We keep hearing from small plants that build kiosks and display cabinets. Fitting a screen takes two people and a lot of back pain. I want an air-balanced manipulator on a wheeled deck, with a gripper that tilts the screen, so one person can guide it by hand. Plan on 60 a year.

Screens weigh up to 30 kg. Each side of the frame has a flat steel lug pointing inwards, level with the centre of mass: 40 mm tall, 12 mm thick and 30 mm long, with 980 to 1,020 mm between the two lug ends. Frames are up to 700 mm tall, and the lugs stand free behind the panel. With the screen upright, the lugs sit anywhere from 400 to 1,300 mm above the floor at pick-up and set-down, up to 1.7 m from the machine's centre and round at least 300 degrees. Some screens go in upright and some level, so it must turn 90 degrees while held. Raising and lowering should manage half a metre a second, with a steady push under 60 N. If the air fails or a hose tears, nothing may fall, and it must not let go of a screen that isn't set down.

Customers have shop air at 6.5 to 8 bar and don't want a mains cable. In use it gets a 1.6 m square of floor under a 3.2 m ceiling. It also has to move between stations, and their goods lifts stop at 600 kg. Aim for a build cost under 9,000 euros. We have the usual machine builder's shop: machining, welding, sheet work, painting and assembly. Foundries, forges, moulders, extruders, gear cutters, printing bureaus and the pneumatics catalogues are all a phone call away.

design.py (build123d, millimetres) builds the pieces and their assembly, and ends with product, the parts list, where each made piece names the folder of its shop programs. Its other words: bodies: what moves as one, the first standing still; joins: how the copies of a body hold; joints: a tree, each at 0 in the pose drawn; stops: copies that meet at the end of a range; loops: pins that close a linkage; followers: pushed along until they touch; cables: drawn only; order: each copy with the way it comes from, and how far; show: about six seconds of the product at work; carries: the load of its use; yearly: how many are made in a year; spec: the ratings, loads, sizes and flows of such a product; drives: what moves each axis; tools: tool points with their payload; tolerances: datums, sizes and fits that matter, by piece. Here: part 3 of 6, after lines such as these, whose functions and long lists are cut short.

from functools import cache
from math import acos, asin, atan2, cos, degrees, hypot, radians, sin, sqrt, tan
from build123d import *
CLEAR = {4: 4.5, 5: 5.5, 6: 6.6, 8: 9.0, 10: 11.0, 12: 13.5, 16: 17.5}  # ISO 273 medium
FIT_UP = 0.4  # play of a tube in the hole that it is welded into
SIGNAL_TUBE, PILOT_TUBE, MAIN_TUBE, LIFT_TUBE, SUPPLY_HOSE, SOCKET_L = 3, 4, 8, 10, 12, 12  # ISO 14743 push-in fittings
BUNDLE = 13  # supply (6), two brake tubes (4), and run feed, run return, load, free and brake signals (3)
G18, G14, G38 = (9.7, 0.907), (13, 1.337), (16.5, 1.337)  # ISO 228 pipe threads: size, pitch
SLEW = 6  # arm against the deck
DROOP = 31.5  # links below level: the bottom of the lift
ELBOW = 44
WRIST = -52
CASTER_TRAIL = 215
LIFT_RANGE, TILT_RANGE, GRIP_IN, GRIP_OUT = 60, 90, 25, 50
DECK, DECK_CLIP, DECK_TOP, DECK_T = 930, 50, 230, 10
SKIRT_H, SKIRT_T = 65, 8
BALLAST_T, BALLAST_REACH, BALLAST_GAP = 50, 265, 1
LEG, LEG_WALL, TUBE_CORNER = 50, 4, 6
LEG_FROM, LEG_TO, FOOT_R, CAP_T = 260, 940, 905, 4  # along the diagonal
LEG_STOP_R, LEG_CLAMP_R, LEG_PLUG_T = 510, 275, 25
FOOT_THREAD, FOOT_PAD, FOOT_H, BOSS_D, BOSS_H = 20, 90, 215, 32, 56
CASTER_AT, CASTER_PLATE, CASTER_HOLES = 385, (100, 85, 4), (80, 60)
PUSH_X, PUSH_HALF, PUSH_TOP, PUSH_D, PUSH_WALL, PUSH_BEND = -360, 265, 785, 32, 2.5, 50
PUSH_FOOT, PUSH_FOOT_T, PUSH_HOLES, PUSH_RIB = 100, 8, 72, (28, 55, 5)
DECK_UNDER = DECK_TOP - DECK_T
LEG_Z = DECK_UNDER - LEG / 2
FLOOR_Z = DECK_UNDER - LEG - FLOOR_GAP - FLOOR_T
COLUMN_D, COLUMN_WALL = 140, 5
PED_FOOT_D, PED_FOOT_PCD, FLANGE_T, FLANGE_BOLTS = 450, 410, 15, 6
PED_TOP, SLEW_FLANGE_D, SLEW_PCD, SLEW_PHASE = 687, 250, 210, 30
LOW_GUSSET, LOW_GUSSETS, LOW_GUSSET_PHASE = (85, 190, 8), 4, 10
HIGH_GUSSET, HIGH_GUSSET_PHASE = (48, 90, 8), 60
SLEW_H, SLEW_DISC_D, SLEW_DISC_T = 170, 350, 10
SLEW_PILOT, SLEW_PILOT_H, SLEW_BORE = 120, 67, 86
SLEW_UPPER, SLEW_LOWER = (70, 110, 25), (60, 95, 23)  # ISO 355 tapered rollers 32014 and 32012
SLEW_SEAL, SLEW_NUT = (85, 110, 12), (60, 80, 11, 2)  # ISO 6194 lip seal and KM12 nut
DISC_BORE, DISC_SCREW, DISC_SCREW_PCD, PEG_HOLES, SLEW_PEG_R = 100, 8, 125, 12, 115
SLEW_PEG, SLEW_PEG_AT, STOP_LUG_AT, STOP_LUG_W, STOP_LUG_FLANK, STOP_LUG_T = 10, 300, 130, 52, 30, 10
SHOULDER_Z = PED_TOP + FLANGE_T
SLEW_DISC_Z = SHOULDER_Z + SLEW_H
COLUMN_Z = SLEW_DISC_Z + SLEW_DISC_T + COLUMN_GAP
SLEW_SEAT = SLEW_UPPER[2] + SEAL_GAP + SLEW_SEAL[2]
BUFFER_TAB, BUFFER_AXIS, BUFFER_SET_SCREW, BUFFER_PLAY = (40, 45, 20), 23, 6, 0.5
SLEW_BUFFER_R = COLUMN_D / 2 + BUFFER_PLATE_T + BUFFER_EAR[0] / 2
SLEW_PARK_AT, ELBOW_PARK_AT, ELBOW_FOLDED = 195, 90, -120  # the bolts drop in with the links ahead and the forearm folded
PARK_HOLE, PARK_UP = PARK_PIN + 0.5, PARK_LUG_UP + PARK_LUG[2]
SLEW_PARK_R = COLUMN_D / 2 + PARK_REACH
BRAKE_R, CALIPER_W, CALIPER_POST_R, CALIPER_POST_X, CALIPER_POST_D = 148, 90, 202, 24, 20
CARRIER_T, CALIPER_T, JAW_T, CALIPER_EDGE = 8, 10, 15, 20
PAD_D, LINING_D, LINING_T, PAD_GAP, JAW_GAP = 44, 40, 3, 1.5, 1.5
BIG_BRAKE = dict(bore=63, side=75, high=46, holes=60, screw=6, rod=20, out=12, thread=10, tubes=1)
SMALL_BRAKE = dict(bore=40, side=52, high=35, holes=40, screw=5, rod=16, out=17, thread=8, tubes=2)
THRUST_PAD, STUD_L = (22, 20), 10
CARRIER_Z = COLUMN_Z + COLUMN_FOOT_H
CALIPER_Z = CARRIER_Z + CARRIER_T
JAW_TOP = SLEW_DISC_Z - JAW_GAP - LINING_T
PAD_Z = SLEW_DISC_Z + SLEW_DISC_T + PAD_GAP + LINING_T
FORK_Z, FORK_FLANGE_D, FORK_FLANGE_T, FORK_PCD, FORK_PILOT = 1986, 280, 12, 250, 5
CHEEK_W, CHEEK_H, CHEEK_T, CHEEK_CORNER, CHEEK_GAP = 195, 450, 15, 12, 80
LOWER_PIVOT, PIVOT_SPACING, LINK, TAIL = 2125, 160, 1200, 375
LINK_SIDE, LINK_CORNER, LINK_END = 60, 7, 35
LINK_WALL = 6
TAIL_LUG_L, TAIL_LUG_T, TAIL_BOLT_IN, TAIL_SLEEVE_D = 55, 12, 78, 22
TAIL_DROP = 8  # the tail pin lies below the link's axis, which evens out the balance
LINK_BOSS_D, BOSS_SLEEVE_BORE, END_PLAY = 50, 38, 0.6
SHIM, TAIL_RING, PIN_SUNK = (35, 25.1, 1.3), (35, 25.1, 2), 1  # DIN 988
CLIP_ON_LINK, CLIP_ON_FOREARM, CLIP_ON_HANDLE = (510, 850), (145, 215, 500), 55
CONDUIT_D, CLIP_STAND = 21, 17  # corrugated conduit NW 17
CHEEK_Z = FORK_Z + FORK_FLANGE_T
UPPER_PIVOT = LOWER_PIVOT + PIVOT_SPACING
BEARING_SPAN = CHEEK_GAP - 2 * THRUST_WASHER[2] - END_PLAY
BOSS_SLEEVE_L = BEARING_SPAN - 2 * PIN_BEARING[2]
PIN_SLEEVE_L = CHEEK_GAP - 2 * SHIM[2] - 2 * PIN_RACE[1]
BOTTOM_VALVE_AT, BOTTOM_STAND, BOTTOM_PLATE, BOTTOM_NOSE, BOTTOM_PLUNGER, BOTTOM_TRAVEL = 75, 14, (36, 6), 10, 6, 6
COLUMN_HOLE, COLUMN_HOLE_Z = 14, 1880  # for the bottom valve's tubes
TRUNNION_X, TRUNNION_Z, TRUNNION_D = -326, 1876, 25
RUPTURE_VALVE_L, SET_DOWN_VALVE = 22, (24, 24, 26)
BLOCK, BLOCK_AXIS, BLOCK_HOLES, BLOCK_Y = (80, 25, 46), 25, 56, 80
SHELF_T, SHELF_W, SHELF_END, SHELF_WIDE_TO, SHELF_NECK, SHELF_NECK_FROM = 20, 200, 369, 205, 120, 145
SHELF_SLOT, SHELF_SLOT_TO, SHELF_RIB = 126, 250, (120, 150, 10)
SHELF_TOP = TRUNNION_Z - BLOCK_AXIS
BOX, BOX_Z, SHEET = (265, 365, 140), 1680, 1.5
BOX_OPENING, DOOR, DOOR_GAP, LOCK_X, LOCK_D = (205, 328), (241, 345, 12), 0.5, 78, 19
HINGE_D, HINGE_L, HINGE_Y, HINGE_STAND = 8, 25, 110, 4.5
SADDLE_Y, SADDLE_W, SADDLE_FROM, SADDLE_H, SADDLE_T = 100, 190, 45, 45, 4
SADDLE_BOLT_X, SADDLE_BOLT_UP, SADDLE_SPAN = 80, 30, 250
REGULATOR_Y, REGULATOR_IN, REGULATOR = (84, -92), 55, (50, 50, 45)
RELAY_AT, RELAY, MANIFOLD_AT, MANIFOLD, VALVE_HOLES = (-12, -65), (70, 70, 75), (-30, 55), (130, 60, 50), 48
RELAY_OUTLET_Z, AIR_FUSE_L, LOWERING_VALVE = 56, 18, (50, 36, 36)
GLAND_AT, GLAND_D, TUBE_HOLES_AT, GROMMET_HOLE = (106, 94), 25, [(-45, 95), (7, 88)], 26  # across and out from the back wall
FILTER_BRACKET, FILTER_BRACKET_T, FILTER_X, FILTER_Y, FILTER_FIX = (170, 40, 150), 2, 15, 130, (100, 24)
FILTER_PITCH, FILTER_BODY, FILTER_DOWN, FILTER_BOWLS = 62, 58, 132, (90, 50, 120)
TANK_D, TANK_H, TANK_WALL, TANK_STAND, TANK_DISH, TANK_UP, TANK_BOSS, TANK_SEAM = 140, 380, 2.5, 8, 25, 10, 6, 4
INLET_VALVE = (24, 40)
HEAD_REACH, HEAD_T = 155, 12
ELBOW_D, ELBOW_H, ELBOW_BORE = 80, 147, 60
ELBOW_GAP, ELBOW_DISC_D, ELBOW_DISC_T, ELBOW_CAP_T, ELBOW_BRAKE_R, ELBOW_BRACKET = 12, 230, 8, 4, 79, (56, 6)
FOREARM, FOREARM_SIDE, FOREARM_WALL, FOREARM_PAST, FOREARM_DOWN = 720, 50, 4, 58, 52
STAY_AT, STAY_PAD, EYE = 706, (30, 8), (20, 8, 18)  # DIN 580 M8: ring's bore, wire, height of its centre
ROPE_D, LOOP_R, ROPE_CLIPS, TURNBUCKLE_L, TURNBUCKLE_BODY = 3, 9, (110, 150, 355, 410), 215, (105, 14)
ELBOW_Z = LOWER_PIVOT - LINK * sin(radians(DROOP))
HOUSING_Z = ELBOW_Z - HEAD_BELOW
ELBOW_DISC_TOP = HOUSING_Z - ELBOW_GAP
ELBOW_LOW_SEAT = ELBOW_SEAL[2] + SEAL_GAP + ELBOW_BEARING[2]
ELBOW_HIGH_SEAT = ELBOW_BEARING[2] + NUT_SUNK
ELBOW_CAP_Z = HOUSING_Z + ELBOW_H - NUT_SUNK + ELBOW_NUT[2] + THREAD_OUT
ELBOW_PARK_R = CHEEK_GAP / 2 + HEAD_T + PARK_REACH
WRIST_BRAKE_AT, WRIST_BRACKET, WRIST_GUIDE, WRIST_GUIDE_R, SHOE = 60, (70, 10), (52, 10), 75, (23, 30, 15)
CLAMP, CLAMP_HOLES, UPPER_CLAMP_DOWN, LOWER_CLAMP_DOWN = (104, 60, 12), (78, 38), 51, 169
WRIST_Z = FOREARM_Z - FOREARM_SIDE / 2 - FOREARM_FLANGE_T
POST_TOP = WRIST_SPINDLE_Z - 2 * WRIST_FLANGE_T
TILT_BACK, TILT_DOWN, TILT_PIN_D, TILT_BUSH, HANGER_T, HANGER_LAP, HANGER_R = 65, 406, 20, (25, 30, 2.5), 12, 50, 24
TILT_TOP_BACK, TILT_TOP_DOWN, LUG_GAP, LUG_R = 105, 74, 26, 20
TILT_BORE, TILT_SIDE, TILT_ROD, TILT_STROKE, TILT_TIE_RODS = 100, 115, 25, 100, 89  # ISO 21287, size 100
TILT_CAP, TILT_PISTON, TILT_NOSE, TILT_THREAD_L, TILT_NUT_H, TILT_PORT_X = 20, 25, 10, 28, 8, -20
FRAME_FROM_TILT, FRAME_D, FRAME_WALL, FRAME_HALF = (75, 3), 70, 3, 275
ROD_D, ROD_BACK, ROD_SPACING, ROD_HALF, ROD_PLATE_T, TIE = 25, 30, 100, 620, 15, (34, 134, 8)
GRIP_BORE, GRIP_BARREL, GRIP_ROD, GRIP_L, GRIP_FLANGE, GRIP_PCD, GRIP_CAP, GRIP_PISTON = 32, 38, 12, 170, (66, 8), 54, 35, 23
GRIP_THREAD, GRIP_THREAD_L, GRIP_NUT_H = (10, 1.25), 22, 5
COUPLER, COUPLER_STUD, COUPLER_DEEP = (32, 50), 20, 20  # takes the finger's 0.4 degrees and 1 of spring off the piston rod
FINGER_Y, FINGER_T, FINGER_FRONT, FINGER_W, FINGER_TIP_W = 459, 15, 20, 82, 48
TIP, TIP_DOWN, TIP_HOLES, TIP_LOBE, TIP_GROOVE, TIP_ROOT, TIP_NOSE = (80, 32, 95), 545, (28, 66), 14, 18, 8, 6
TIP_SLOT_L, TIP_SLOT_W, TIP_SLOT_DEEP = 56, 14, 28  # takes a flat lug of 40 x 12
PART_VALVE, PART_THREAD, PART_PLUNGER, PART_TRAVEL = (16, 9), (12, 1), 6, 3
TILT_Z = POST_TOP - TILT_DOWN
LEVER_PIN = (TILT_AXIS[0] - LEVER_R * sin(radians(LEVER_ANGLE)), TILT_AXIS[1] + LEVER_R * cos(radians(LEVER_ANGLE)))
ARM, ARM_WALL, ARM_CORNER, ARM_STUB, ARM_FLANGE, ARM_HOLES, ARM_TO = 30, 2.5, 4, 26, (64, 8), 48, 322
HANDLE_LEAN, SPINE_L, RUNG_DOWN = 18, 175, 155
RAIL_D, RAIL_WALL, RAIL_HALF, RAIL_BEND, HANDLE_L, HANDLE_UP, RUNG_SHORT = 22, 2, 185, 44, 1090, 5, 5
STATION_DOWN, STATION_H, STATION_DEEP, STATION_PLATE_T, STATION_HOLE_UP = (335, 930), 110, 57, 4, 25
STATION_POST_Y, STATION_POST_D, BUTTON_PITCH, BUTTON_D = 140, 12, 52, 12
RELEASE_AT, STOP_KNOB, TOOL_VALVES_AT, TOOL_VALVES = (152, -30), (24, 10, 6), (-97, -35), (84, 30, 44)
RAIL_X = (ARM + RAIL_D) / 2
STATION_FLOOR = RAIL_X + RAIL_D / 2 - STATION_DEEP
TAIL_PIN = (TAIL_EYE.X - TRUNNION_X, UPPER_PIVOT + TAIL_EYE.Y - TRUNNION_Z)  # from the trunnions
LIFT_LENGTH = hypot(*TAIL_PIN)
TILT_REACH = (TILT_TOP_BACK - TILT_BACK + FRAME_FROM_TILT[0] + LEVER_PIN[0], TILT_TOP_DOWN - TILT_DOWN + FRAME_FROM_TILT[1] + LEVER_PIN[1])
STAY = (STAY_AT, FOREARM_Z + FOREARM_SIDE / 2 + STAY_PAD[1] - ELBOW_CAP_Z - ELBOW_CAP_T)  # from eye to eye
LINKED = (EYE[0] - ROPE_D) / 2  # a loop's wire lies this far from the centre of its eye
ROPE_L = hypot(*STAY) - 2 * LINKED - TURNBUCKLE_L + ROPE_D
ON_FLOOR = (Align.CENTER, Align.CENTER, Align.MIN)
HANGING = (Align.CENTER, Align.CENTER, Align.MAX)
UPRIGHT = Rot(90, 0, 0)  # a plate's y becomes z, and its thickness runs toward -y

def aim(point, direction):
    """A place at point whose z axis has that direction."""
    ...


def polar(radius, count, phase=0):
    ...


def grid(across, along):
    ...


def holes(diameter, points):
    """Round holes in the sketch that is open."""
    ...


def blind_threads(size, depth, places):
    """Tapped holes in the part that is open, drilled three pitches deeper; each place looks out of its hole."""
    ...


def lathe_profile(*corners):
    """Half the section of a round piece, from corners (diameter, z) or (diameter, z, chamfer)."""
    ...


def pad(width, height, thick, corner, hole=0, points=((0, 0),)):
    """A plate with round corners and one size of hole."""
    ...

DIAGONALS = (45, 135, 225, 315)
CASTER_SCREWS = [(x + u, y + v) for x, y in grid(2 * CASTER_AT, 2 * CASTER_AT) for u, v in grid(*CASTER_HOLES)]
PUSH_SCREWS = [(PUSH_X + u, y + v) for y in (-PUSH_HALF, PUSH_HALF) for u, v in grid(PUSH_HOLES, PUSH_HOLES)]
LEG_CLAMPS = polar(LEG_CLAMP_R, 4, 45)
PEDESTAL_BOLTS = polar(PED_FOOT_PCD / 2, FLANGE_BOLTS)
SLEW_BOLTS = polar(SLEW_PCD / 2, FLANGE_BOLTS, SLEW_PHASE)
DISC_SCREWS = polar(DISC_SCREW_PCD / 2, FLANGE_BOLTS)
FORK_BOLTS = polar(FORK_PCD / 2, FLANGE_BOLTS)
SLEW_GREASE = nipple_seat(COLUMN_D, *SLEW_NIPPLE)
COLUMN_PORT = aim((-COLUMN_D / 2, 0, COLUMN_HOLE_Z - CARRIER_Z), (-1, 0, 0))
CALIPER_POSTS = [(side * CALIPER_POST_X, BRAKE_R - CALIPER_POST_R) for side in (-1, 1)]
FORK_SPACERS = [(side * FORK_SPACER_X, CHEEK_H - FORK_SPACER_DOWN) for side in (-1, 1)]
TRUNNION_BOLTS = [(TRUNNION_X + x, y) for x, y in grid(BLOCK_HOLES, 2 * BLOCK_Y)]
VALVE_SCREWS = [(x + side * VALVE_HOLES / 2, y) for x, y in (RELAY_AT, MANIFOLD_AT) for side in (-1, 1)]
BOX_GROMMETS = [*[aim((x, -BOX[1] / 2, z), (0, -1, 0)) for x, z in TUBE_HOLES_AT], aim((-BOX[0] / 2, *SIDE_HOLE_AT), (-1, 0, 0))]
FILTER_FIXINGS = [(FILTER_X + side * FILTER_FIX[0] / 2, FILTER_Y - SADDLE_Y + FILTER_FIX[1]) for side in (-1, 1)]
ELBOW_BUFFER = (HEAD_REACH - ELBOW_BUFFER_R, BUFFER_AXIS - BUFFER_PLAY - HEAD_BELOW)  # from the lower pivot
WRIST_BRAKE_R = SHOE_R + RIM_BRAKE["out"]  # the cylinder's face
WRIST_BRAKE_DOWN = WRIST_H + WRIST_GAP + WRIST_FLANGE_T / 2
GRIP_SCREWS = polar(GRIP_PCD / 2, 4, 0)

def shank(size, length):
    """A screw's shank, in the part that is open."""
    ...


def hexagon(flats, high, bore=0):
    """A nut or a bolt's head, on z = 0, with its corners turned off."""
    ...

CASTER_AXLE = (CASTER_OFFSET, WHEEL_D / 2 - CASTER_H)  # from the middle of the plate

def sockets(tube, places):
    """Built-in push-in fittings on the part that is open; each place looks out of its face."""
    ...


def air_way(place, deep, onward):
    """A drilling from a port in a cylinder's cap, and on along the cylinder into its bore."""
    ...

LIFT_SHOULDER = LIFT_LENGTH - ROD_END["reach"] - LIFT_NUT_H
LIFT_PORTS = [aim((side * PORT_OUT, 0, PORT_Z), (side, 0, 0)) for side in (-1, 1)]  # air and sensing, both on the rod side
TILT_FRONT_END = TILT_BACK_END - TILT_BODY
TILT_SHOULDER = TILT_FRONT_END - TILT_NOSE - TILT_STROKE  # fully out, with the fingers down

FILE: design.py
def make_tilt_rod():
    under, end = TILT_FRONT_END + TILT_CAP + 1, TILT_SHOULDER - TILT_THREAD_L
    with BuildPart() as part:
        revolve(lathe_profile((0, end), (16, end, 1), (16, TILT_SHOULDER), (TILT_ROD, TILT_SHOULDER), (TILT_ROD, under),
                              (TILT_BORE - 0.1, under), (TILT_BORE - 0.1, under + TILT_PISTON), (0, under + TILT_PISTON)), Axis.Z)
    return part.part


GRIP_PORTS = [aim((GRIP_BARREL / 2 - 1, 0, z), (1, 0, 0)) for z in (3 - GRIP_CAP, 10 - GRIP_L)]


def make_grip_cylinder():
    """Its flange lies on z = 0, and the barrel points down."""
    with BuildPart() as part:
        revolve(lathe_profile((0, -GRIP_L), (GRIP_BARREL, -GRIP_L, 3), (GRIP_BARREL, 0), (GRIP_FLANGE[0], 0), (GRIP_FLANGE[0], GRIP_FLANGE[1], 1), (30, GRIP_FLANGE[1]),
                              (30, 20, 1), (GRIP_ROD + 0.1, 20), (GRIP_ROD + 0.1, -GRIP_CAP), (GRIP_BORE, -GRIP_CAP), (GRIP_BORE, GRIP_CAP - GRIP_L), (0, GRIP_CAP - GRIP_L)), Axis.Z)
        with Locations(*GRIP_SCREWS):
            Hole(CLEAR[5] / 2)
        for port, onward in zip(GRIP_PORTS, (-4, GRIP_CAP - 9)):
            with Locations(port):
                Cylinder(5.2, 1, align=ON_FLOOR, mode=Mode.SUBTRACT)
                Cylinder(5 / 2, 5, align=HANGING, mode=Mode.SUBTRACT)
            air_way(port, 8, onward)
    return part.part


GRIP_REACH = FINGER_Y - FRAME_HALF - ROD_PLATE_T
COUPLER_Z = GRIP_REACH + FINGER_T - 0.5 - COUPLER_STUD - COUPLER[1]
GRIP_SHOULDER = COUPLER_Z - GRIP_NUT_H - 1


def make_grip_rod():
    top, end = -GRIP_CAP - GRIP_OUT - 1, GRIP_SHOULDER + GRIP_THREAD_L
    with BuildPart() as part:
        revolve(lathe_profile((0, top - GRIP_PISTON), (GRIP_BORE - 0.1, top - GRIP_PISTON), (GRIP_BORE - 0.1, top), (GRIP_ROD, top), (GRIP_ROD, GRIP_SHOULDER),
                              (GRIP_THREAD[0], GRIP_SHOULDER), (GRIP_THREAD[0], end, 0.8), (0, end)), Axis.Z)
        with Locations(*[(side * 7, 0, GRIP_SHOULDER - 5) for side in (-1, 1)]):
            Box(4, GRIP_ROD, 10, mode=Mode.SUBTRACT)  # spanner flats
    return part.part


def make_rod_coupler():  # its ball and its floating disc are drawn as one with the case
    (case, length), size = COUPLER, GRIP_THREAD[0]
    with BuildPart() as part:
        add(hexagon(19, COUPLER_DEEP))
        revolve(lathe_profile((0, COUPLER_DEEP), (case, COUPLER_DEEP, 2), (case, length - 8, 2), (size, length - 8), (size, length + COUPLER_STUD, 0.8),
                              (0, length + COUPLER_STUD)), Axis.Z)
        with Locations((0, 0, length - 8)):
            add(hexagon(13, 8))
        Cylinder(size / 2, COUPLER_DEEP, align=ON_FLOOR, mode=Mode.SUBTRACT)
    return part.part


# ================================================================ bought: air supply and controls
TANK_PORTS = [aim((0, 0, -TANK_H / 2 - TANK_BOSS), (0, 0, -1)), aim((-35, 0, -TANK_H / 2), (0, 0, -1))]  # inlet, outlet
INLET_PORT = Pos(0, 0, INLET_VALVE[1])
TANK_RELIEF = Rot(0, 0, 130) * aim((TANK_D / 2 + TANK_BOSS, 0, TANK_H / 4), (1, 0, 0))
AIR_UNIT_PORTS = [aim((side * (1.5 * FILTER_PITCH - 3), -FILTER_BODY / 2, 0), (side, 0, 0)) for side in (-1, 1)]
AIR_UNIT_TOPS = [Pos(side * FILTER_PITCH, -FILTER_BODY / 2, FILTER_BODY / 2) for side in (-1, 1)]  # second outlet; gauge port ahead of the filter
BOWL_SEATS, BOWL_NECK = [Pos(side * FILTER_PITCH, -FILTER_BODY / 2, -FILTER_BODY / 2) for side in (-1, 1)], (42, 8)
REGULATOR_PORTS = [aim((0, side * REGULATOR[1] / 2, REGULATOR[2] / 2), (0, side, 0)) for side in (-1, 1)]
RELAY_PORTS = [aim((x, side * RELAY[1] / 2, z), (0, side, 0)) for x, side, z in ((16, -1, RELAY_OUTLET_Z), (0, 1, 10))]  # inlet, pilot
RELAY_OUTLET = Plane(origin=(-RELAY[0] / 2, 0, RELAY_OUTLET_Z), x_dir=(0, 1, 0), z_dir=(-1, 0, 0)).location
LOWERING_PORTS = [aim((side * LOWERING_VALVE[0] / 2, 0, z), (side, 0, 0)) for side, z in ((-1, 18), (1, 9))]  # to the cylinder, pilot
MANIFOLD_PORTS = [aim((k * 18, -MANIFOLD[1] / 2, 10), (0, -1, 0)) for k in range(-3, 4)]
MANIFOLD_FEEDS = [aim((45, MANIFOLD[1] / 2, 10), (0, 1, 0)), aim((MANIFOLD[0] / 2, -15, 10), (1, 0, 0))]
MANIFOLD_PLUG = Pos(45, 0, MANIFOLD[2])
MANIFOLD_PILOT = Pos(-36, -12, MANIFOLD[2])
MANIFOLD_RUN = [Pos(k * 18, 0, MANIFOLD[2]) for k in (0, 1)]  # feed, return
MANIFOLD_SIGNALS = [aim((k * 18, MANIFOLD[1] / 2, 10), (0, 1, 0)) for k in (-3, -2, -1)]  # to the set-down valve, from it, and from the bottom valve
TOOL_VALVES_PLUG = aim((TOOL_VALVES[0] / 2, 0, STATION_HOLE_UP - SHEET), (1, 0, 0))


def make_receiver():
    """Upright about its middle, with two straps toward -y."""
    half, strap = TANK_H / 2, -TANK_D / 2 - TANK_STAND
    with BuildPart() as part:
        Cylinder(TANK_D / 2, TANK_H)
        fillet(part.edges().filter_by(GeomType.CIRCLE), TANK_DISH)
        with Locations(*[(0, 0, side * (half - TANK_DISH - 2 * TANK_SEAM)) for side in (-1, 1)]):
            Cylinder(TANK_D / 2 + 1, TANK_SEAM)  # the welds of its two heads
        for z in (-1, 1):
            level = z * (SADDLE_SPAN / 2 + SADDLE_BOLT_UP) - TANK_UP
            with Locations((0, strap, level)):
                Box(SADDLE_W, SADDLE_T, 26, align=(Align.CENTER, Align.MIN, Align.CENTER))
                Box(60, 22, SADDLE_T, align=(Align.CENTER, Align.MIN, Align.CENTER))
            with Locations(*[Pos(side * SADDLE_BOLT_X, strap, level) * UPRIGHT for side in (-1, 1)]):
                Hole(CLEAR[8] / 2, 2 * SADDLE_T)
        sockets(SUPPLY_HOSE, TANK_PORTS[1:])
        with Locations((35, 0, -half)):
            Cylinder(6, 10, align=HANGING)  # drain cock
        with Locations(TANK_RELIEF, TANK_PORTS[0]):
            Cylinder(11, TANK_BOSS + 2, align=HANGING)
        with BuildPart(mode=Mode.SUBTRACT) as room:
            Cylinder(TANK_D / 2 - TANK_WALL, TANK_H - 2 * TANK_WALL)
            fillet(room.edges().filter_by(GeomType.CIRCLE), TANK_DISH - TANK_WALL)
            for port, size in ((TANK_PORTS[0], G38[0]), (TANK_PORTS[1], 10), (TANK_RELIEF, G14[0])):
                with Locations(port):
                    Cylinder(size / 2, 12, align=HANGING)
    return part.part


def make_safety_valve():
    with BuildPart() as part:
        add(hexagon(17, 7))
        Cylinder(7, 20, align=ON_FLOOR)
        shank(G14[0], 7)
    return part.part


def make_inlet_valve():
    """A sleeve valve in line with the hose: slid back, it shuts the supply off and vents the receiver."""
    body, length = INLET_VALVE
    with BuildPart() as part:
        add(hexagon(19, 6))
        Cylinder(9, length, align=ON_FLOOR)
        with Locations((0, 0, 14)):
            Cylinder(body / 2, length - 18, align=ON_FLOOR)
        shank(G38[0], 8)
        Hole(5)
        sockets(SUPPLY_HOSE, [INLET_PORT])
    return part.part


def make_air_unit():
    """Filter at +x, then regulator and mist separator; the back is y = 0."""
    with BuildPart() as part:
        with Locations(*[(k * FILTER_PITCH, -FILTER_BODY / 2, -FILTER_BODY / 2) for k in (-1, 0, 1)]):
            add(pad(FILTER_BODY - 4, FILTER_BODY, FILTER_BODY, 8))
        with Locations((0, -FILTER_BODY / 2, 0)):
            Box(2 * FILTER_PITCH, 36, 36)
            with Locations((0, 0, -FILTER_BODY / 2)):
                Cylinder(22, FILTER_BOWLS[1], align=HANGING)  # the regulator's knob
        with Locations(Pos(-FILTER_PITCH, -FILTER_BODY, 8) * UPRIGHT):
            Cylinder(19, 16, align=ON_FLOOR)  # gauge
        with Locations(Pos(FILTER_PITCH, -FILTER_BODY, 8) * UPRIGHT):
            Cylinder(12, 6, align=ON_FLOOR)  # the filter's clogging indicator
        sockets(SUPPLY_HOSE, [AIR_UNIT_PORTS[1], AIR_UNIT_TOPS[0]])
        sockets(MAIN_TUBE, AIR_UNIT_PORTS[:1])
        sockets(PILOT_TUBE, AIR_UNIT_TOPS[1:])
        with Locations(*BOWL_SEATS):
            Cylinder(BOWL_NECK[0] / 2, BOWL_NECK[1] + 2, align=ON_FLOOR, mode=Mode.SUBTRACT)
        blind_threads(6, 12, [aim((side * FILTER_PITCH, 0, 0), (0, 1, 0)) for side in (-1, 1)])
    return part.part


def bowl(length):
    with BuildPart() as part:
        revolve(lathe_profile((0, -length), (12, -length), (12, 10 - length), (46, 10 - length, 8), (46, 0), (BOWL_NECK[0], 0), BOWL_NECK,
                              (36, BOWL_NECK[1]), (36, 14 - length, 6), (0, 14 - length)), Axis.Z)
    return part.part


def make_regulator():
    """Its back lies on z = 0."""
    with BuildPart() as part:
        add(pad(*REGULATOR, 6))
        with Locations((0, 0, REGULATOR[2])):
            Cylinder(17, 14, align=ON_FLOOR)
            Cylinder(11, 30, align=ON_FLOOR)  # knob
        with Locations(aim((REGULATOR[0] / 2, 0, REGULATOR[2] / 2), (1, 0, 0))):
            Cylinder(20, 18, align=ON_FLOOR)  # gauge
        sockets(PILOT_TUBE, REGULATOR_PORTS)
        blind_threads(8, 14, [aim((0, 0, 0), (0, 0, -1))])
    return part.part


def make_relay():
    with BuildPart() as part:
        add(pad(*RELAY, 8))
        with Locations((0, 0, RELAY[2])):
            Cone(33, 22, 22, align=ON_FLOOR)  # diaphragm cover
        for tube, port in zip((SUPPLY_HOSE, PILOT_TUBE), RELAY_PORTS):
            sockets(tube, [port])
        with Locations(RELAY_OUTLET):
            Cylinder(G38[0] / 2, 11, align=HANGING, mode=Mode.SUBTRACT)
        blind_threads(6, 12, [aim((side * VALVE_HOLES / 2, 0, 0), (0, 0, -1)) for side in (-1, 1)])
    return part.part


def make_air_fuse():
    with BuildPart() as part:
        add(hexagon(22, AIR_FUSE_L))
        with Locations((0, 0, -9)):
            Cylinder(G38[0] / 2, AIR_FUSE_L + 18, align=ON_FLOOR)
        Hole(4.5)
    return part.part


def make_lowering_valve():
    """Its inlet lies in z = 0."""
    with BuildPart() as part:
        add(pad(*LOWERING_VALVE, 4))
        with Locations(aim((0, -LOWERING_VALVE[1] / 2, LOWERING_VALVE[2] / 2), (0, -1, 0))):
            Cylinder(6, 14, align=ON_FLOOR)  # exhaust throttle and silencer
        sockets(LIFT_TUBE, LOWERING_PORTS[:1])
        sockets(PILOT_TUBE, LOWERING_PORTS[1:])
        Cylinder(G38[0] / 2, 11, align=ON_FLOOR, mode=Mode.SUBTRACT)
    return part.part


def make_manifold():
    with BuildPart() as part:
        add(pad(MANIFOLD[0], MANIFOLD[1], 20, 3))
        with GridLocations(18, 0, 7, 1):
            Box(16, MANIFOLD[1] - 8, MANIFOLD[2], align=ON_FLOOR)  # one valve
        sockets(MAIN_TUBE, MANIFOLD_PORTS[:1])
        sockets(PILOT_TUBE, [*MANIFOLD_PORTS[1:], *MANIFOLD_FEEDS, MANIFOLD_PILOT, *MANIFOLD_SIGNALS])
        sockets(SIGNAL_TUBE, MANIFOLD_RUN)
        sockets(BUNDLE, [MANIFOLD_PLUG])
        blind_threads(6, 12, [aim((side * VALVE_HOLES / 2, 0, 0), (0, 0, -1)) for side in (-1, 1)])
    return part.part


def make_tool_valves():
    with BuildPart() as part:
        add(pad(*TOOL_VALVES, 3))
        sockets(BUNDLE, [TOOL_VALVES_PLUG])
        blind_threads(5, 10, [aim((side * VALVE_HOLES / 2, 0, 0), (0, 0, -1)) for side in (-1, 1)])
    return part.part


PART_PORT = aim((0, -PART_VALVE[0] / 2 + 1, PART_VALVE[1] / 2), (0, -1, 0))


def make_part_valve():
    """Screwed through the finger from inside; its plunger stands out of the floor of the tip's pocket."""
    with BuildPart() as part:
        add(hexagon(*PART_VALVE))
        shank(PART_THREAD[0], FINGER_T - 1)
        Cylinder(PART_PLUNGER / 2, FINGER_T + TIP[1] - TIP_SLOT_DEEP + PART_TRAVEL, align=HANGING)
        sockets(SIGNAL_TUBE, [PART_PORT])
    return part.part


BUTTON_PORT = aim((0, 0, -28), (0, 0, -1))
TWIN_PORTS = [Pos(side * 5, 0, 0) * BUTTON_PORT for side in (-1, 1)]


def panel_valve(stem, ports):
    """Screwed into its plate from behind."""
    with BuildPart() as part:
        Cylinder(10, 28, align=HANGING)
        Cylinder(BUTTON_D / 2, STATION_PLATE_T + 1, align=ON_FLOOR)
        Cylinder(stem[0] / 2, STATION_PLATE_T + stem[1], align=ON_FLOOR)
        with Locations(*ports):
            Cylinder(PILOT_TUBE / 2 + 0.05, 8, align=HANGING, mode=Mode.SUBTRACT)
    return part.part


def make_push_button():
    return panel_valve((9, 7), [BUTTON_PORT])


def make_stop_valve():
    return panel_valve((6, 12), TWIN_PORTS)


def make_tilt_selector():  # its lever is pushed up or down, and springs back to the middle
    return panel_valve((5, 14), TWIN_PORTS)


def make_bottom_valve():
    with BuildPart() as part:
        Cylinder(10, 28, align=HANGING)
        Cylinder(BUTTON_D / 2, BOTTOM_NOSE, align=ON_FLOOR)
        with Locations((0, 0, BOTTOM_NOSE)):
            Hole(BOTTOM_PLUNGER / 2 + 0.05, BOTTOM_NOSE + 9)
        with Locations(*TWIN_PORTS):
            Cylinder(PILOT_TUBE / 2 + 0.05, 8, align=HANGING, mode=Mode.SUBTRACT)
    return part.part


def make_bottom_plunger():
    """Pressed in by the link."""
    with BuildPart() as part:
        with Locations((0, 0, BOTTOM_STAND)):
            Cylinder(BOTTOM_PLUNGER / 2, BOTTOM_STAND + 8, align=HANGING)
        fillet(part.edges().sort_by(Axis.Z)[-1], BOTTOM_PLUNGER / 2 - 0.5)
    return part.part


def make_stop_knob():
    head, high, _ = STOP_KNOB
    with BuildPart() as part:
        revolve(lathe_profile((6, 0), (11, 0), (11, 3), (head, 4), (head, high, 3), (0, high), (0, 6), (6, 6)), Axis.Z)
    return part.part

def make_grommet():
    bore = CONDUIT_D + 1
    with BuildPart() as part:
        revolve(lathe_profile((bore, -SHEET - 2), (GROMMET_HOLE + 4, -SHEET - 2, 1), (GROMMET_HOLE + 4, -SHEET), (GROMMET_HOLE, -SHEET), (GROMMET_HOLE, 0),
                              (GROMMET_HOLE + 6, 0), (GROMMET_HOLE + 6, 3, 1.5), (bore, 3)), Axis.Z)
    return part.part


def make_tube_bush():
    with BuildPart() as part:
        revolve(lathe_profile((10, -COLUMN_WALL - 2), (COLUMN_HOLE, -COLUMN_WALL - 2, 0.5), (COLUMN_HOLE, 0), (COLUMN_HOLE + 4, 0), (COLUMN_HOLE + 4, 2), (10, 2, 1)), Axis.Z)
    return part.part


def make_conduit_gland():
    with BuildPart() as part:
        add(hexagon(30, 8))
        Cylinder(14.5, 24, align=ON_FLOOR)
        shank(GLAND_D, 10)
        Hole((CONDUIT_D + 0.5) / 2)
    return part.part


def make_conduit_clip():
    """On z = 0; the conduit runs along x and snaps in from above."""
    with BuildPart() as part:
        with BuildSketch(Plane.YZ):
            Rectangle(CONDUIT_D + 6, CLIP_STAND + 7, align=(Align.CENTER, Align.MIN))
            holes(CONDUIT_D + 0.4, [(0, CLIP_STAND)])
        extrude(amount=9, both=True)
        with Locations((0, 0, CLIP_STAND)):
            CounterBoreHole(CLEAR[4] / 2, 4.5, CLIP_STAND - 3)
    return part.part


def knuckle(turn, length):
    """A weld-on hinge's barrel, with the spine that it stands on."""
    with BuildSketch(mode=Mode.PRIVATE) as section:
        Circle(HINGE_D / 2)
        Rectangle(HINGE_STAND, 3, align=(Align.MIN, Align.CENTER), rotation=turn)
    extrude(section.sketch, amount=length)


def make_hinge_pin_half():
    with BuildPart() as part:
        knuckle(0, -HINGE_L)
        Cylinder(2.45, HINGE_L - 8, align=ON_FLOOR)
    return part.part


def make_hinge_socket_half():
    with BuildPart() as part:
        knuckle(-90, HINGE_L)
        Cylinder(2.5, HINGE_L - 6, align=ON_FLOOR, mode=Mode.SUBTRACT)
    return part.part


LOCK_DEEP = DOOR[2] + DOOR_GAP + SHEET


def make_lock_case():
    with BuildPart() as part:
        revolve(lathe_profile((12.1, 1 - LOCK_DEEP), (LOCK_D, 1 - LOCK_DEEP), (LOCK_D, 0), (28, 0), (28, 4, 1.5), (12.1, 4)), Axis.Z)
    return part.part


LOCK_END = -LOCK_DEEP - 0.1


def make_lock_plug():
    with BuildPart() as part:
        revolve(lathe_profile((0, LOCK_END), (12, LOCK_END), (12, 4.1), (16, 4.1), (16, 7), (0, 7)), Axis.Z)
        with Locations((0, 0, 7)):
            Box(22, 3, 14, align=ON_FLOOR)  # wing
        with Locations((0, 0, LOCK_END)):
            Box(8, 8, 2, align=HANGING)
        blind_threads(5, 12, [aim((0, 0, LOCK_END - 2), (0, 0, -1))])
    return part.part


def make_lock_cam():
    with BuildPart() as part:
        with BuildSketch(Plane.XY.offset(LOCK_END)):
            with Locations((14, 0)):
                SlotCenterToCenter(28, 16)
            Rectangle(8.1, 8.1, mode=Mode.SUBTRACT)
        extrude(amount=-2.5)
    return part.part


# ================================================================ bought: stay
def make_stay_rope():  # each loop is drawn as a ring, without the tail that its clips hold
    """Along x, from the wire of one loop to the wire of the other; the loops lie in the xy plane."""
    with BuildPart() as part:
        with Locations((LOOP_R, 0), (ROPE_L - LOOP_R, 0)):
            Torus(LOOP_R, ROPE_D / 2)
        with Locations(aim((2 * LOOP_R, 0, 0), (1, 0, 0))):
            Cylinder(ROPE_D / 2 - 0.1, ROPE_L - 4 * LOOP_R, align=ON_FLOOR)
    return part.part


def make_rope_clip():
    with BuildPart() as part:
        Box(9, 20, 9)
        with Locations((0, -5.5, -4), (0, 5.5, -4)):
            Cylinder(2, 20, align=ON_FLOOR)
            with Locations((0, 0, 8)):
                Cylinder(3.8, 4, align=ON_FLOOR)
        with Locations(Rot(0, 90, 0)):
            Hole(ROPE_D / 2 - 0.1)
    return part.part


def make_turnbuckle():
    """Along x, from the wire of its upper eye to that of its hook."""
    body, thick = TURNBUCKLE_BODY
    with BuildPart() as part:
        with Locations(Pos(LOOP_R, 0, 0) * UPRIGHT):
            Torus(LOOP_R, ROPE_D / 2)
        with BuildSketch(Plane.XZ.shift_origin((TURNBUCKLE_L - 2 * LOOP_R, 0, 0))):
            Circle(ROPE_D / 2)
        revolve(axis=Axis((TURNBUCKLE_L - LOOP_R, 0, 0), (0, 0, 1)), revolution_arc=225)
        with Locations(Pos(TURNBUCKLE_L / 2, 0, 0) * Rot(0, 90, 0)):
            Cylinder(3, TURNBUCKLE_L - 4 * LOOP_R + 1)
            Cylinder(thick / 2, body)
    return part.part


# ================================================================ where everything stands
FLIP = Rot(180, 0, 0)
FACING_X = Plane(origin=(0, 0, 0), x_dir=(0, 1, 0), z_dir=(1, 0, 0)).location
WORLD = Location()
COLUMN = Rot(0, 0, SLEW)
UPPER = COLUMN * Pos(0, 0, UPPER_PIVOT) * Rot(0, DROOP, 0)
LOWER = COLUMN * Pos(0, 0, LOWER_PIVOT) * Rot(0, DROOP, 0)
HEAD = COLUMN * Pos(LINK * cos(radians(DROOP)), 0, ELBOW_Z)
ELBOW_AXIS = HEAD * Pos(HEAD_REACH, 0, -ELBOW_Z)
FORE = ELBOW_AXIS * Rot(0, 0, ELBOW)
WRIST_AXIS = FORE * Pos(FOREARM, 0, 0)
TOOL = WRIST_AXIS * Rot(0, 0, WRIST)
TILT = TOOL * Pos(-TILT_BACK, 0, TILT_Z)
GRIP = TILT * Pos(FRAME_FROM_TILT[0], 0, FRAME_FROM_TILT[1])
HANDLE = TOOL * Pos(ARM_TO, 0, POST_TOP - LOWER_CLAMP_DOWN) * Rot(0, -HANDLE_LEAN, 0)
LADDER = HANDLE * Pos(RAIL_X, 0, HANDLE_UP) * FACING_X
STATIONS = [LADDER * Pos(0, -down, STATION_FLOOR - RAIL_X) for down in STATION_DOWN]
LIFT_CYLINDER = COLUMN * Pos(TRUNNION_X, 0, TRUNNION_Z) * Rot(0, degrees(atan2(*TAIL_PIN)), 0)
LIFT_PORT = LIFT_CYLINDER * Plane(origin=LIFT_PORTS[0].position, x_dir=(0, -0.7, -1), z_dir=(-1, 0, 0)).location
BLOCKING = LIFT_PORT * Pos(0, 0, RUPTURE_VALVE_L)
SET_DOWN = LIFT_CYLINDER * Pos(LIFT_PORTS[1].position) * FACING_X
BOTTOM = LOWER * Pos(BOTTOM_VALVE_AT, 0, -LINK_SIDE / 2 - BOTTOM_STAND)
TILT_TOP = TOOL * Pos(-TILT_TOP_BACK, 0, POST_TOP - TILT_TOP_DOWN)
TILT_CYLINDER = TILT_TOP * Rot(0, degrees(atan2(-TILT_REACH[0], -TILT_REACH[1])), 0)
LEVER = GRIP * Pos(LEVER_PIN[0], 0, LEVER_PIN[1])
CABINET = COLUMN * Pos(0, -SADDLE_Y, BOX_Z) * UPRIGHT
DOOR_FACE = CABINET * Pos(0, 0, BOX[2] + LOCK_DEEP)
DOOR_HINGES = [CABINET * Plane(origin=(-DOOR[0] / 2 - HINGE_STAND, y, BOX[2] + SHEET + HINGE_STAND), x_dir=(0, 0, -1), z_dir=(0, 1, 0)).location for y in (-HINGE_Y, HINGE_Y)]
FILTERS = COLUMN * Pos(FILTER_X, -FILTER_Y - FILTER_BRACKET_T, BOX_Z - BOX[1] / 2 - FILTER_DOWN)
CALIPER = COLUMN * Pos(0, -BRAKE_R, 0)
SLEW_BRAKE = CALIPER * Pos(0, 0, CALIPER_Z + CALIPER_T)
ELBOW_BRAKE = ELBOW_AXIS * Pos(ELBOW_BRAKE_R, 0, ELBOW_DISC_TOP + PAD_GAP + THRUST_PAD[1] + SMALL_BRAKE["out"])
WRIST_BRAKE = WRIST_AXIS * Rot(0, 0, WRIST_BRAKE_AT) * Pos(WRIST_BRAKE_R, 0, WRIST_Z - WRIST_BRAKE_DOWN) * FACING_X
ROPE = FORE * Pos(0, 0, ELBOW_CAP_Z + ELBOW_CAP_T + EYE[2]) * Rot(0, degrees(atan2(-STAY[1], STAY[0])), 0) * Pos(LINKED, 0, 0)
CASTERS = [Pos(x, y, FLOOR_Z) for x, y in grid(2 * CASTER_AT, 2 * CASTER_AT)]
AXLES = [caster * Rot(0, 0, CASTER_TRAIL) * Pos(CASTER_AXLE[0], 0, CASTER_AXLE[1]) * UPRIGHT for caster in CASTERS]
PIVOTS = [("column", "lower link", LOWER * UPRIGHT, CHEEK_T), ("column", "upper link", UPPER * UPRIGHT, CHEEK_T),
          ("head", "lower link", LOWER * Pos(LINK, 0, 0) * UPRIGHT, HEAD_T), ("head", "upper link", UPPER * Pos(LINK, 0, 0) * UPRIGHT, HEAD_T)]
TAIL_PIVOT, TAIL_BOLT = UPPER * Pos(-TAIL, 0, -TAIL_DROP) * UPRIGHT, UPPER * Pos(TAIL_BOLT_IN - TAIL, 0, 0) * UPRIGHT
BUFFERS = {"column": COLUMN * Rot(0, 0, STOP_LUG_AT) * Pos(SLEW_BUFFER_R, 0, COLUMN_Z + STOP_LUG_T + BUFFER_AXIS) * UPRIGHT,
           "head": HEAD * Pos(ELBOW_BUFFER[0], 0, ELBOW_BUFFER[1]) * UPRIGHT}
PARKS = [("column", "slew lock", COLUMN * Rot(0, 0, SLEW_PARK_AT) * Pos(SLEW_PARK_R, 0, SLEW_DISC_Z + SLEW_DISC_T + PARK_UP)),
         ("head", "elbow lock", ELBOW_AXIS * Rot(0, 0, ELBOW_PARK_AT) * Pos(ELBOW_PARK_R, 0, ELBOW_DISC_TOP + PARK_UP))]
SIDES = {"near": -1, "far": 1}
WIDE_WASHER, SMALL_WASHER, THICK_WASHER = (30, 10.5, 2.5), (24, 8.4, 2), (28, 10.5, 4)  # ISO 7093 and DIN 6340

at, bodies = {}, {}


def stand(body, name, *places):
    """Notes the places of a piece's next copies, and the body that they move with."""
    for place in places:
        at.setdefault(name, []).append(place)
        bodies.setdefault(body, []).append(f"{name}-{len(at[name])}")


def over(frame, points, z, turn=WORLD):
    return [frame * Pos(x, y, z) * turn for x, y in points]


def both_ends(frame, z):
    return [frame * Pos(0, 0, z), frame * FLIP * Pos(0, 0, z)]


def beside(frame, side, inner, thick):
    """An upright plate on that side of the frame, its inner face at the distance given."""
    return frame * Pos(0, inner + thick if side > 0 else -inner, 0) * UPRIGHT


def either_side(frame, inner, thick):
    return [beside(frame, side, inner, thick) for side in SIDES.values()]


def outward(side, y, points=((0, 0),)):
    """Places on the gripper, at (x, z) and y from its middle, that look toward that side."""
    return [GRIP * Plane(origin=(x, side * y, z), x_dir=(1, 0, 0), z_dir=(0, side, 0)).location for x, z in points]


def ribs(frame, count, phase, radius, thick):
    return [frame * Rot(0, 0, phase + 360 * k / count) * Pos(radius, thick / 2, 0) * UPRIGHT for k in range(count)]


def pin_ends(body, frame, outside, washer="Pin washer", sizes=WIDE_WASHER):
    stand(body, washer, *both_ends(frame, outside))
    stand(body, "Pin bolt, thread lock", *both_ends(frame, outside + sizes[2]))


# deck
LEGS = [Rot(0, 0, angle) for angle in DIAGONALS]
stand("base", "Deck plate", Pos(0, 0, DECK_UNDER))
stand("base", "Ballast", *[Pos(0, 0, DECK_UNDER - BALLAST_T) * Rot(0, 0, 90 * k) for k in range(4)])
stand("base", "Deck skirt", *[Rot(0, 0, 90 * k) * Pos(0, DECK / 2, DECK_UNDER - SKIRT_H / 2) * UPRIGHT for k in range(4)])
stand("base", "Deck floor", Pos(0, 0, FLOOR_Z))
stand("base", "Outrigger", *[leg * Pos(0, 0, LEG_Z) for leg in LEGS])
stand("base", "Outrigger plug", *[leg * Pos(LEG_FROM, 0, LEG_Z - FIT_UP / 2) * FACING_X for leg in LEGS])
stand("base", "Tube cap", *[leg * Pos(LEG_TO, 0, LEG_Z) * FACING_X for leg in LEGS])
stand("base", "Foot boss", *[leg * Pos(FOOT_R, 0, DECK_UNDER - BOSS_H) for leg in LEGS])
stand("base", "Foot pad", *[leg * Pos(FOOT_R, 0, 0) for leg in LEGS])
stand("base", "Foot stem", *[leg * Pos(FOOT_R, 0, 0) for leg in LEGS])
stand("base", "Foot lock nut", *[leg * Pos(FOOT_R, 0, DECK_UNDER - BOSS_H) * FLIP for leg in LEGS])
stand("base", "Outrigger stop screw, thread lock", *over(WORLD, polar(LEG_STOP_R, 4, 45), DECK_TOP))
stand("base", "Outrigger clamp bolt", *over(WORLD, LEG_CLAMPS, DECK_UNDER - LEG - 20, FLIP))
stand("base", "Caster plate", *CASTERS)
stand("base", "Caster bolt", *over(WORLD, CASTER_SCREWS, FLOOR_Z - CASTER_PLATE[2], FLIP))
stand("base", "Push handle", Pos(PUSH_X, 0, PUSH_TOP) * FACING_X)
stand("base", "Push foot", *[Pos(PUSH_X, y, DECK_TOP) for y in (-PUSH_HALF, PUSH_HALF)])
for foot in at["Push foot"]:
    stand("base", "Push rib", *ribs(foot * Pos(0, 0, PUSH_FOOT_T), 4, 0, PUSH_D / 2, PUSH_RIB[2]))
stand("base", "Push screw", *over(WORLD, PUSH_SCREWS, DECK_TOP + PUSH_FOOT_T))

# pedestal and the standing half of the slew
stand("base", "Pedestal foot", Pos(0, 0, DECK_TOP))
stand("base", "Pedestal tube", Pos(0, 0, DECK_TOP + FLANGE_T))
stand("base", "Slew flange", Pos(0, 0, PED_TOP - FLANGE_T), Pos(0, 0, PED_TOP))
stand("base", "Low gusset", *ribs(Pos(0, 0, DECK_TOP + FLANGE_T), LOW_GUSSETS, LOW_GUSSET_PHASE, COLUMN_D / 2, LOW_GUSSET[2]))
stand("base", "High gusset", *ribs(Pos(0, 0, PED_TOP - FLANGE_T) * FLIP, 3, HIGH_GUSSET_PHASE, COLUMN_D / 2, HIGH_GUSSET[2]))
stand("base", "Pedestal washer", *over(WORLD, PEDESTAL_BOLTS, DECK_TOP + FLANGE_T))
stand("base", "Pedestal bolt", *over(WORLD, PEDESTAL_BOLTS, DECK_TOP + FLANGE_T + 3))
stand("base", "Slew housing", Pos(0, 0, SHOULDER_Z))
stand("base", "Slew bolt", *over(WORLD, SLEW_BOLTS, SHOULDER_Z))
stand("base", "Slew bolt nut", *over(WORLD, SLEW_BOLTS, PED_TOP - FLANGE_T, FLIP))
SLEW_BEARINGS = Pos(0, 0, SLEW_DISC_Z - SLEW_SEAT), Pos(0, 0, SHOULDER_Z - SLEW_PILOT_H + SLEW_LOWER[2]) * FLIP
stand("base", "Slew upper bearing cup", SLEW_BEARINGS[0])
stand("base", "Slew lower bearing cup", SLEW_BEARINGS[1])
stand("base", "Slew seal", Pos(0, 0, SLEW_DISC_Z - SLEW_SEAL[2]))
stand("base", "Slew disc", Pos(0, 0, SLEW_DISC_Z))
stand("base", "Disc screw", *over(WORLD, DISC_SCREWS, SLEW_DISC_Z + SLEW_DISC_T))
stand("base", "Slew stop peg", *over(WORLD, polar(SLEW_PEG_R, 1, SLEW_PEG_AT), SLEW_DISC_Z + SLEW_DISC_T))
stand("base", "Grease nipple", Pos(0, 0, SHOULDER_Z) * SLEW_GREASE)

for k, (caster, axle) in enumerate(zip(CASTERS, AXLES), 1):
    stand(f"caster {k}", "Caster fork", caster * Rot(0, 0, CASTER_TRAIL))
    stand(f"wheel {k}", "Caster wheel", axle)

# column and fork
stand("column", "Slew spindle", COLUMN * Pos(0, 0, COLUMN_Z))
stand("column", "Slew upper bearing cone", SLEW_BEARINGS[0])
stand("column", "Slew lower bearing cone", SLEW_BEARINGS[1])
stand("column", "Slew lock nut", Pos(0, 0, SHOULDER_Z - SLEW_PILOT_H) * FLIP)
stand("column", "Column foot", COLUMN * Pos(0, 0, COLUMN_Z))
stand("column", "Column tube", COLUMN * Pos(0, 0, CARRIER_Z))
stand("column", "Tube bush", at["Column tube"][0] * COLUMN_PORT)
stand("column", "Brake carrier", CALIPER * Pos(0, 0, CARRIER_Z))
stand("column", "Cylinder shelf", COLUMN * Pos(0, 0, SHELF_TOP - SHELF_T))
stand("column", "Shelf rib", *ribs(COLUMN * Pos(0, 0, SHELF_TOP - SHELF_T) * FLIP, 1, 180, COLUMN_D / 2, SHELF_RIB[2]))
SADDLES = [COLUMN * Rot(0, 0, turn) * Pos(0, SADDLE_Y, BOX_Z) * Rot(0, roll, 0) * Pos(0, 0, SADDLE_SPAN / 2) for turn in (180, 0) for roll in (0, 180)]
stand("column", "Saddle", *SADDLES)
stand("column", "Fork flange", COLUMN * Pos(0, 0, FORK_Z - FORK_FLANGE_T), COLUMN * Pos(0, 0, FORK_Z))
stand("column", "Fork bolt", *over(COLUMN, FORK_BOLTS, CHEEK_Z))
stand("column", "Fork nut", *over(COLUMN, FORK_BOLTS, FORK_Z - FORK_FLANGE_T, FLIP))
stand("column", "Fork cheek", *either_side(COLUMN * Pos(0, 0, CHEEK_Z), CHEEK_GAP / 2, CHEEK_T))
stand("column", "Fork spacer", *over(COLUMN * Pos(0, 0, CHEEK_Z) * UPRIGHT, FORK_SPACERS, 0))
for spacer in at["Fork spacer"]:
    stand("column", "Spacer bolt", *both_ends(spacer, CHEEK_GAP / 2 + CHEEK_T))
stand("column", "Bottom plate", BOTTOM)
stand("column", "Bottom valve", BOTTOM * Rot(0, 0, 90))
stand("column", "Bottom valve nut", BOTTOM * Pos(0, 0, BOTTOM_PLATE[1]))
stand("bottom plunger", "Bottom plunger", BOTTOM)
stand("column", "Trunnion block", *over(COLUMN, [(TRUNNION_X, -BLOCK_Y), (TRUNNION_X, BLOCK_Y)], SHELF_TOP))
stand("column", "Trunnion screw", *over(COLUMN, TRUNNION_BOLTS, SHELF_TOP + BLOCK[2]))

# slew brake
stand("caliper", "Caliper plate", CALIPER * Pos(0, 0, CALIPER_Z))
stand("caliper", "Caliper post", *over(CALIPER, CALIPER_POSTS, JAW_TOP))
stand("caliper", "Caliper anvil", CALIPER * Pos(0, 0, JAW_TOP - JAW_T))
stand("caliper", "Brake lining", CALIPER * Pos(0, 0, JAW_TOP))
stand("caliper", "Caliper screw", *over(CALIPER, CALIPER_POSTS, CALIPER_Z + CALIPER_T))
stand("caliper", "Slew brake cylinder", SLEW_BRAKE)
stand("caliper", "Slew brake screw", *over(SLEW_BRAKE, grid(BIG_BRAKE["holes"], BIG_BRAKE["holes"]), BIG_BRAKE["high"]))
stand("slew pad", "Slew brake piston", SLEW_BRAKE)
stand("slew pad", "Brake pad", CALIPER * Pos(0, 0, PAD_Z))
stand("slew pad", "Brake lining", CALIPER * Pos(0, 0, PAD_Z - LINING_T))

# control box, air preparation and receiver
stand("column", "Box shell", CABINET)
stand("column", "Box front", CABINET * Pos(0, 0, BOX[2]))
stand("column", "Hinge pin half", *DOOR_HINGES)
stand("door", "Hinge socket half", *DOOR_HINGES)
stand("door", "Box door", DOOR_FACE * FLIP)
stand("door", "Lock case", DOOR_FACE * Pos(LOCK_X, 0, 0))
stand("door", "Lock nut", DOOR_FACE * Pos(LOCK_X, 0, -SHEET) * FLIP)
stand("lock", "Lock plug", DOOR_FACE * Pos(LOCK_X, 0, 0) * Rot(0, 0, -90))  # unlocked: a quarter turn brings the cam behind the front
stand("lock", "Lock cam", *at["Lock plug"])
stand("lock", "Cam screw, thread lock", DOOR_FACE * Pos(LOCK_X, 0, LOCK_END - 2.5) * FLIP)
for saddle, wall in zip(SADDLES, (SHEET, SHEET, SADDLE_T, SADDLE_T)):
    stand("column", "Saddle screw", *[saddle * aim((x, wall, SADDLE_BOLT_UP), (0, 1, 0)) for x in (-SADDLE_BOLT_X, SADDLE_BOLT_X)])
    stand("column", "Saddle nut", *[saddle * aim((x, -SADDLE_T, SADDLE_BOLT_UP), (0, -1, 0)) for x in (-SADDLE_BOLT_X, SADDLE_BOLT_X)])
stand("column", "Balance regulator", *[CABINET * Plane(origin=(BOX[0] / 2 - SHEET, y, REGULATOR_IN), x_dir=(0, 0, 1), z_dir=(-1, 0, 0)).location for y in REGULATOR_Y])
stand("column", "Regulator bolt", *[regulator * Pos(0, 0, -SHEET) * FLIP for regulator in at["Balance regulator"]])
stand("column", "Air relay", CABINET * Pos(*RELAY_AT, SHEET))
stand("column", "Air fuse", at["Air relay"][0] * RELAY_OUTLET)
stand("column", "Lowering valve", at["Air fuse"][0] * Pos(0, 0, AIR_FUSE_L))
stand("column", "Valve manifold", CABINET * Pos(*MANIFOLD_AT, SHEET))
stand("column", "Valve bolt", *over(CABINET, VALVE_SCREWS, 0, FLIP))
stand("column", "Conduit gland", CABINET * aim((GLAND_AT[0], -BOX[1] / 2, GLAND_AT[1]), (0, -1, 0)))
stand("column", "Gland nut", CABINET * aim((GLAND_AT[0], SHEET - BOX[1] / 2, GLAND_AT[1]), (0, 1, 0)))
stand("column", "Grommet", *[CABINET * hole for hole in BOX_GROMMETS])
stand("column", "Filter bracket", FILTERS * Pos(0, FILTER_BRACKET_T, FILTER_DOWN) * Rot(0, 180, 0))
stand("column", "Bracket screw", *[CABINET * aim((x, -BOX[1] / 2 - FILTER_BRACKET_T, z), (0, -1, 0)) for x, z in FILTER_FIXINGS])
stand("column", "Bracket nut", *[CABINET * aim((x, SHEET - BOX[1] / 2, z), (0, 1, 0)) for x, z in FILTER_FIXINGS])
stand("column", "Air unit", FILTERS)
stand("column", "Filter bowl", FILTERS * BOWL_SEATS[1])
stand("column", "Separator bowl", FILTERS * BOWL_SEATS[0])
stand("column", "Air unit screw", *[FILTERS * aim((x, FILTER_BRACKET_T, 0), (0, 1, 0)) for x in (-FILTER_PITCH, FILTER_PITCH)])
stand("column", "Air receiver", COLUMN * Pos(0, SADDLE_Y + TANK_STAND + TANK_D / 2, BOX_Z + TANK_UP))
stand("column", "Safety valve", at["Air receiver"][0] * TANK_RELIEF)
stand("column", "Inlet valve", at["Air receiver"][0] * TANK_PORTS[0])

# links, their pivots and the lift cylinder
stand("upper link", "Upper link", UPPER)
stand("lower link", "Lower link", LOWER)
for holder, swinging, pivot, cheek in PIVOTS:
    stand(swinging, "Link boss", pivot)
    stand(swinging, "Boss sleeve", pivot * Pos(0, 0, -BOSS_SLEEVE_L / 2))
    stand(swinging, "Pivot bearing outer ring", *both_ends(pivot, BOSS_SLEEVE_L / 2))
    stand(swinging, "Thrust washer", *both_ends(pivot, BEARING_SPAN / 2))
    stand(holder, "Pivot bearing inner ring", *both_ends(pivot, PIN_SLEEVE_L / 2))
    stand(holder, "Pivot shim", *both_ends(pivot, CHEEK_GAP / 2 - SHIM[2]))
    stand(holder, "Pin sleeve", pivot * Pos(0, 0, -PIN_SLEEVE_L / 2))
    stand(holder, "Fork pin" if holder == "column" else "Head pin", pivot)
    pin_ends(holder, pivot, CHEEK_GAP / 2 + cheek, "Pivot washer", THICK_WASHER)
stand("upper link", "Tail lug", *either_side(UPPER * Pos(-TAIL, 0, 0), LINK_SIDE / 2 - TAIL_LUG_T, TAIL_LUG_T))
stand("upper link", "Tail pin", TAIL_PIVOT)
stand("upper link", "Tail ring", *both_ends(TAIL_PIVOT, LINK_SIDE / 2 - TAIL_LUG_T - TAIL_RING[2]))
pin_ends("upper link", TAIL_PIVOT, LINK_SIDE / 2)
stand("upper link", "Tail sleeve", TAIL_BOLT * Pos(0, 0, LINK_WALL + (END_PLAY - LINK_SIDE) / 2))
stand("upper link", "Tail bolt", TAIL_BOLT * Pos(0, 0, LINK_SIDE / 2))
stand("upper link", "Tail nut", TAIL_BOLT * Pos(0, 0, -LINK_SIDE / 2) * FLIP)
stand("lower link", "Conduit clip", *[LOWER * Pos(x, 0, -LINK_SIDE / 2) * FLIP for x in CLIP_ON_LINK])
stand("lower link", "Clip screw", *[clip * Pos(0, 0, 3) for clip in at["Conduit clip"]])
stand("lift barrel", "Lift cylinder", LIFT_CYLINDER)
stand("lift barrel", "Rupture valve", LIFT_PORT)
stand("lift barrel", "Blocking valve", BLOCKING)
stand("lift barrel", "Set-down valve", SET_DOWN)
stand("lift rod", "Lift rod", LIFT_CYLINDER)
stand("lift rod", "Lift rod nut", LIFT_CYLINDER * Pos(0, 0, LIFT_SHOULDER))
stand("lift rod", "Lift rod end", LIFT_CYLINDER * Pos(0, 0, LIFT_LENGTH))

# elbow head
ELBOW_BEARINGS = ELBOW_AXIS * Pos(0, 0, HOUSING_Z + ELBOW_H - ELBOW_HIGH_SEAT), ELBOW_AXIS * Pos(0, 0, HOUSING_Z + ELBOW_LOW_SEAT) * FLIP
stand("head", "Head cheek", *either_side(HEAD, CHEEK_GAP / 2, HEAD_T))
stand("head", "Elbow housing", ELBOW_AXIS * Pos(0, 0, HOUSING_Z))
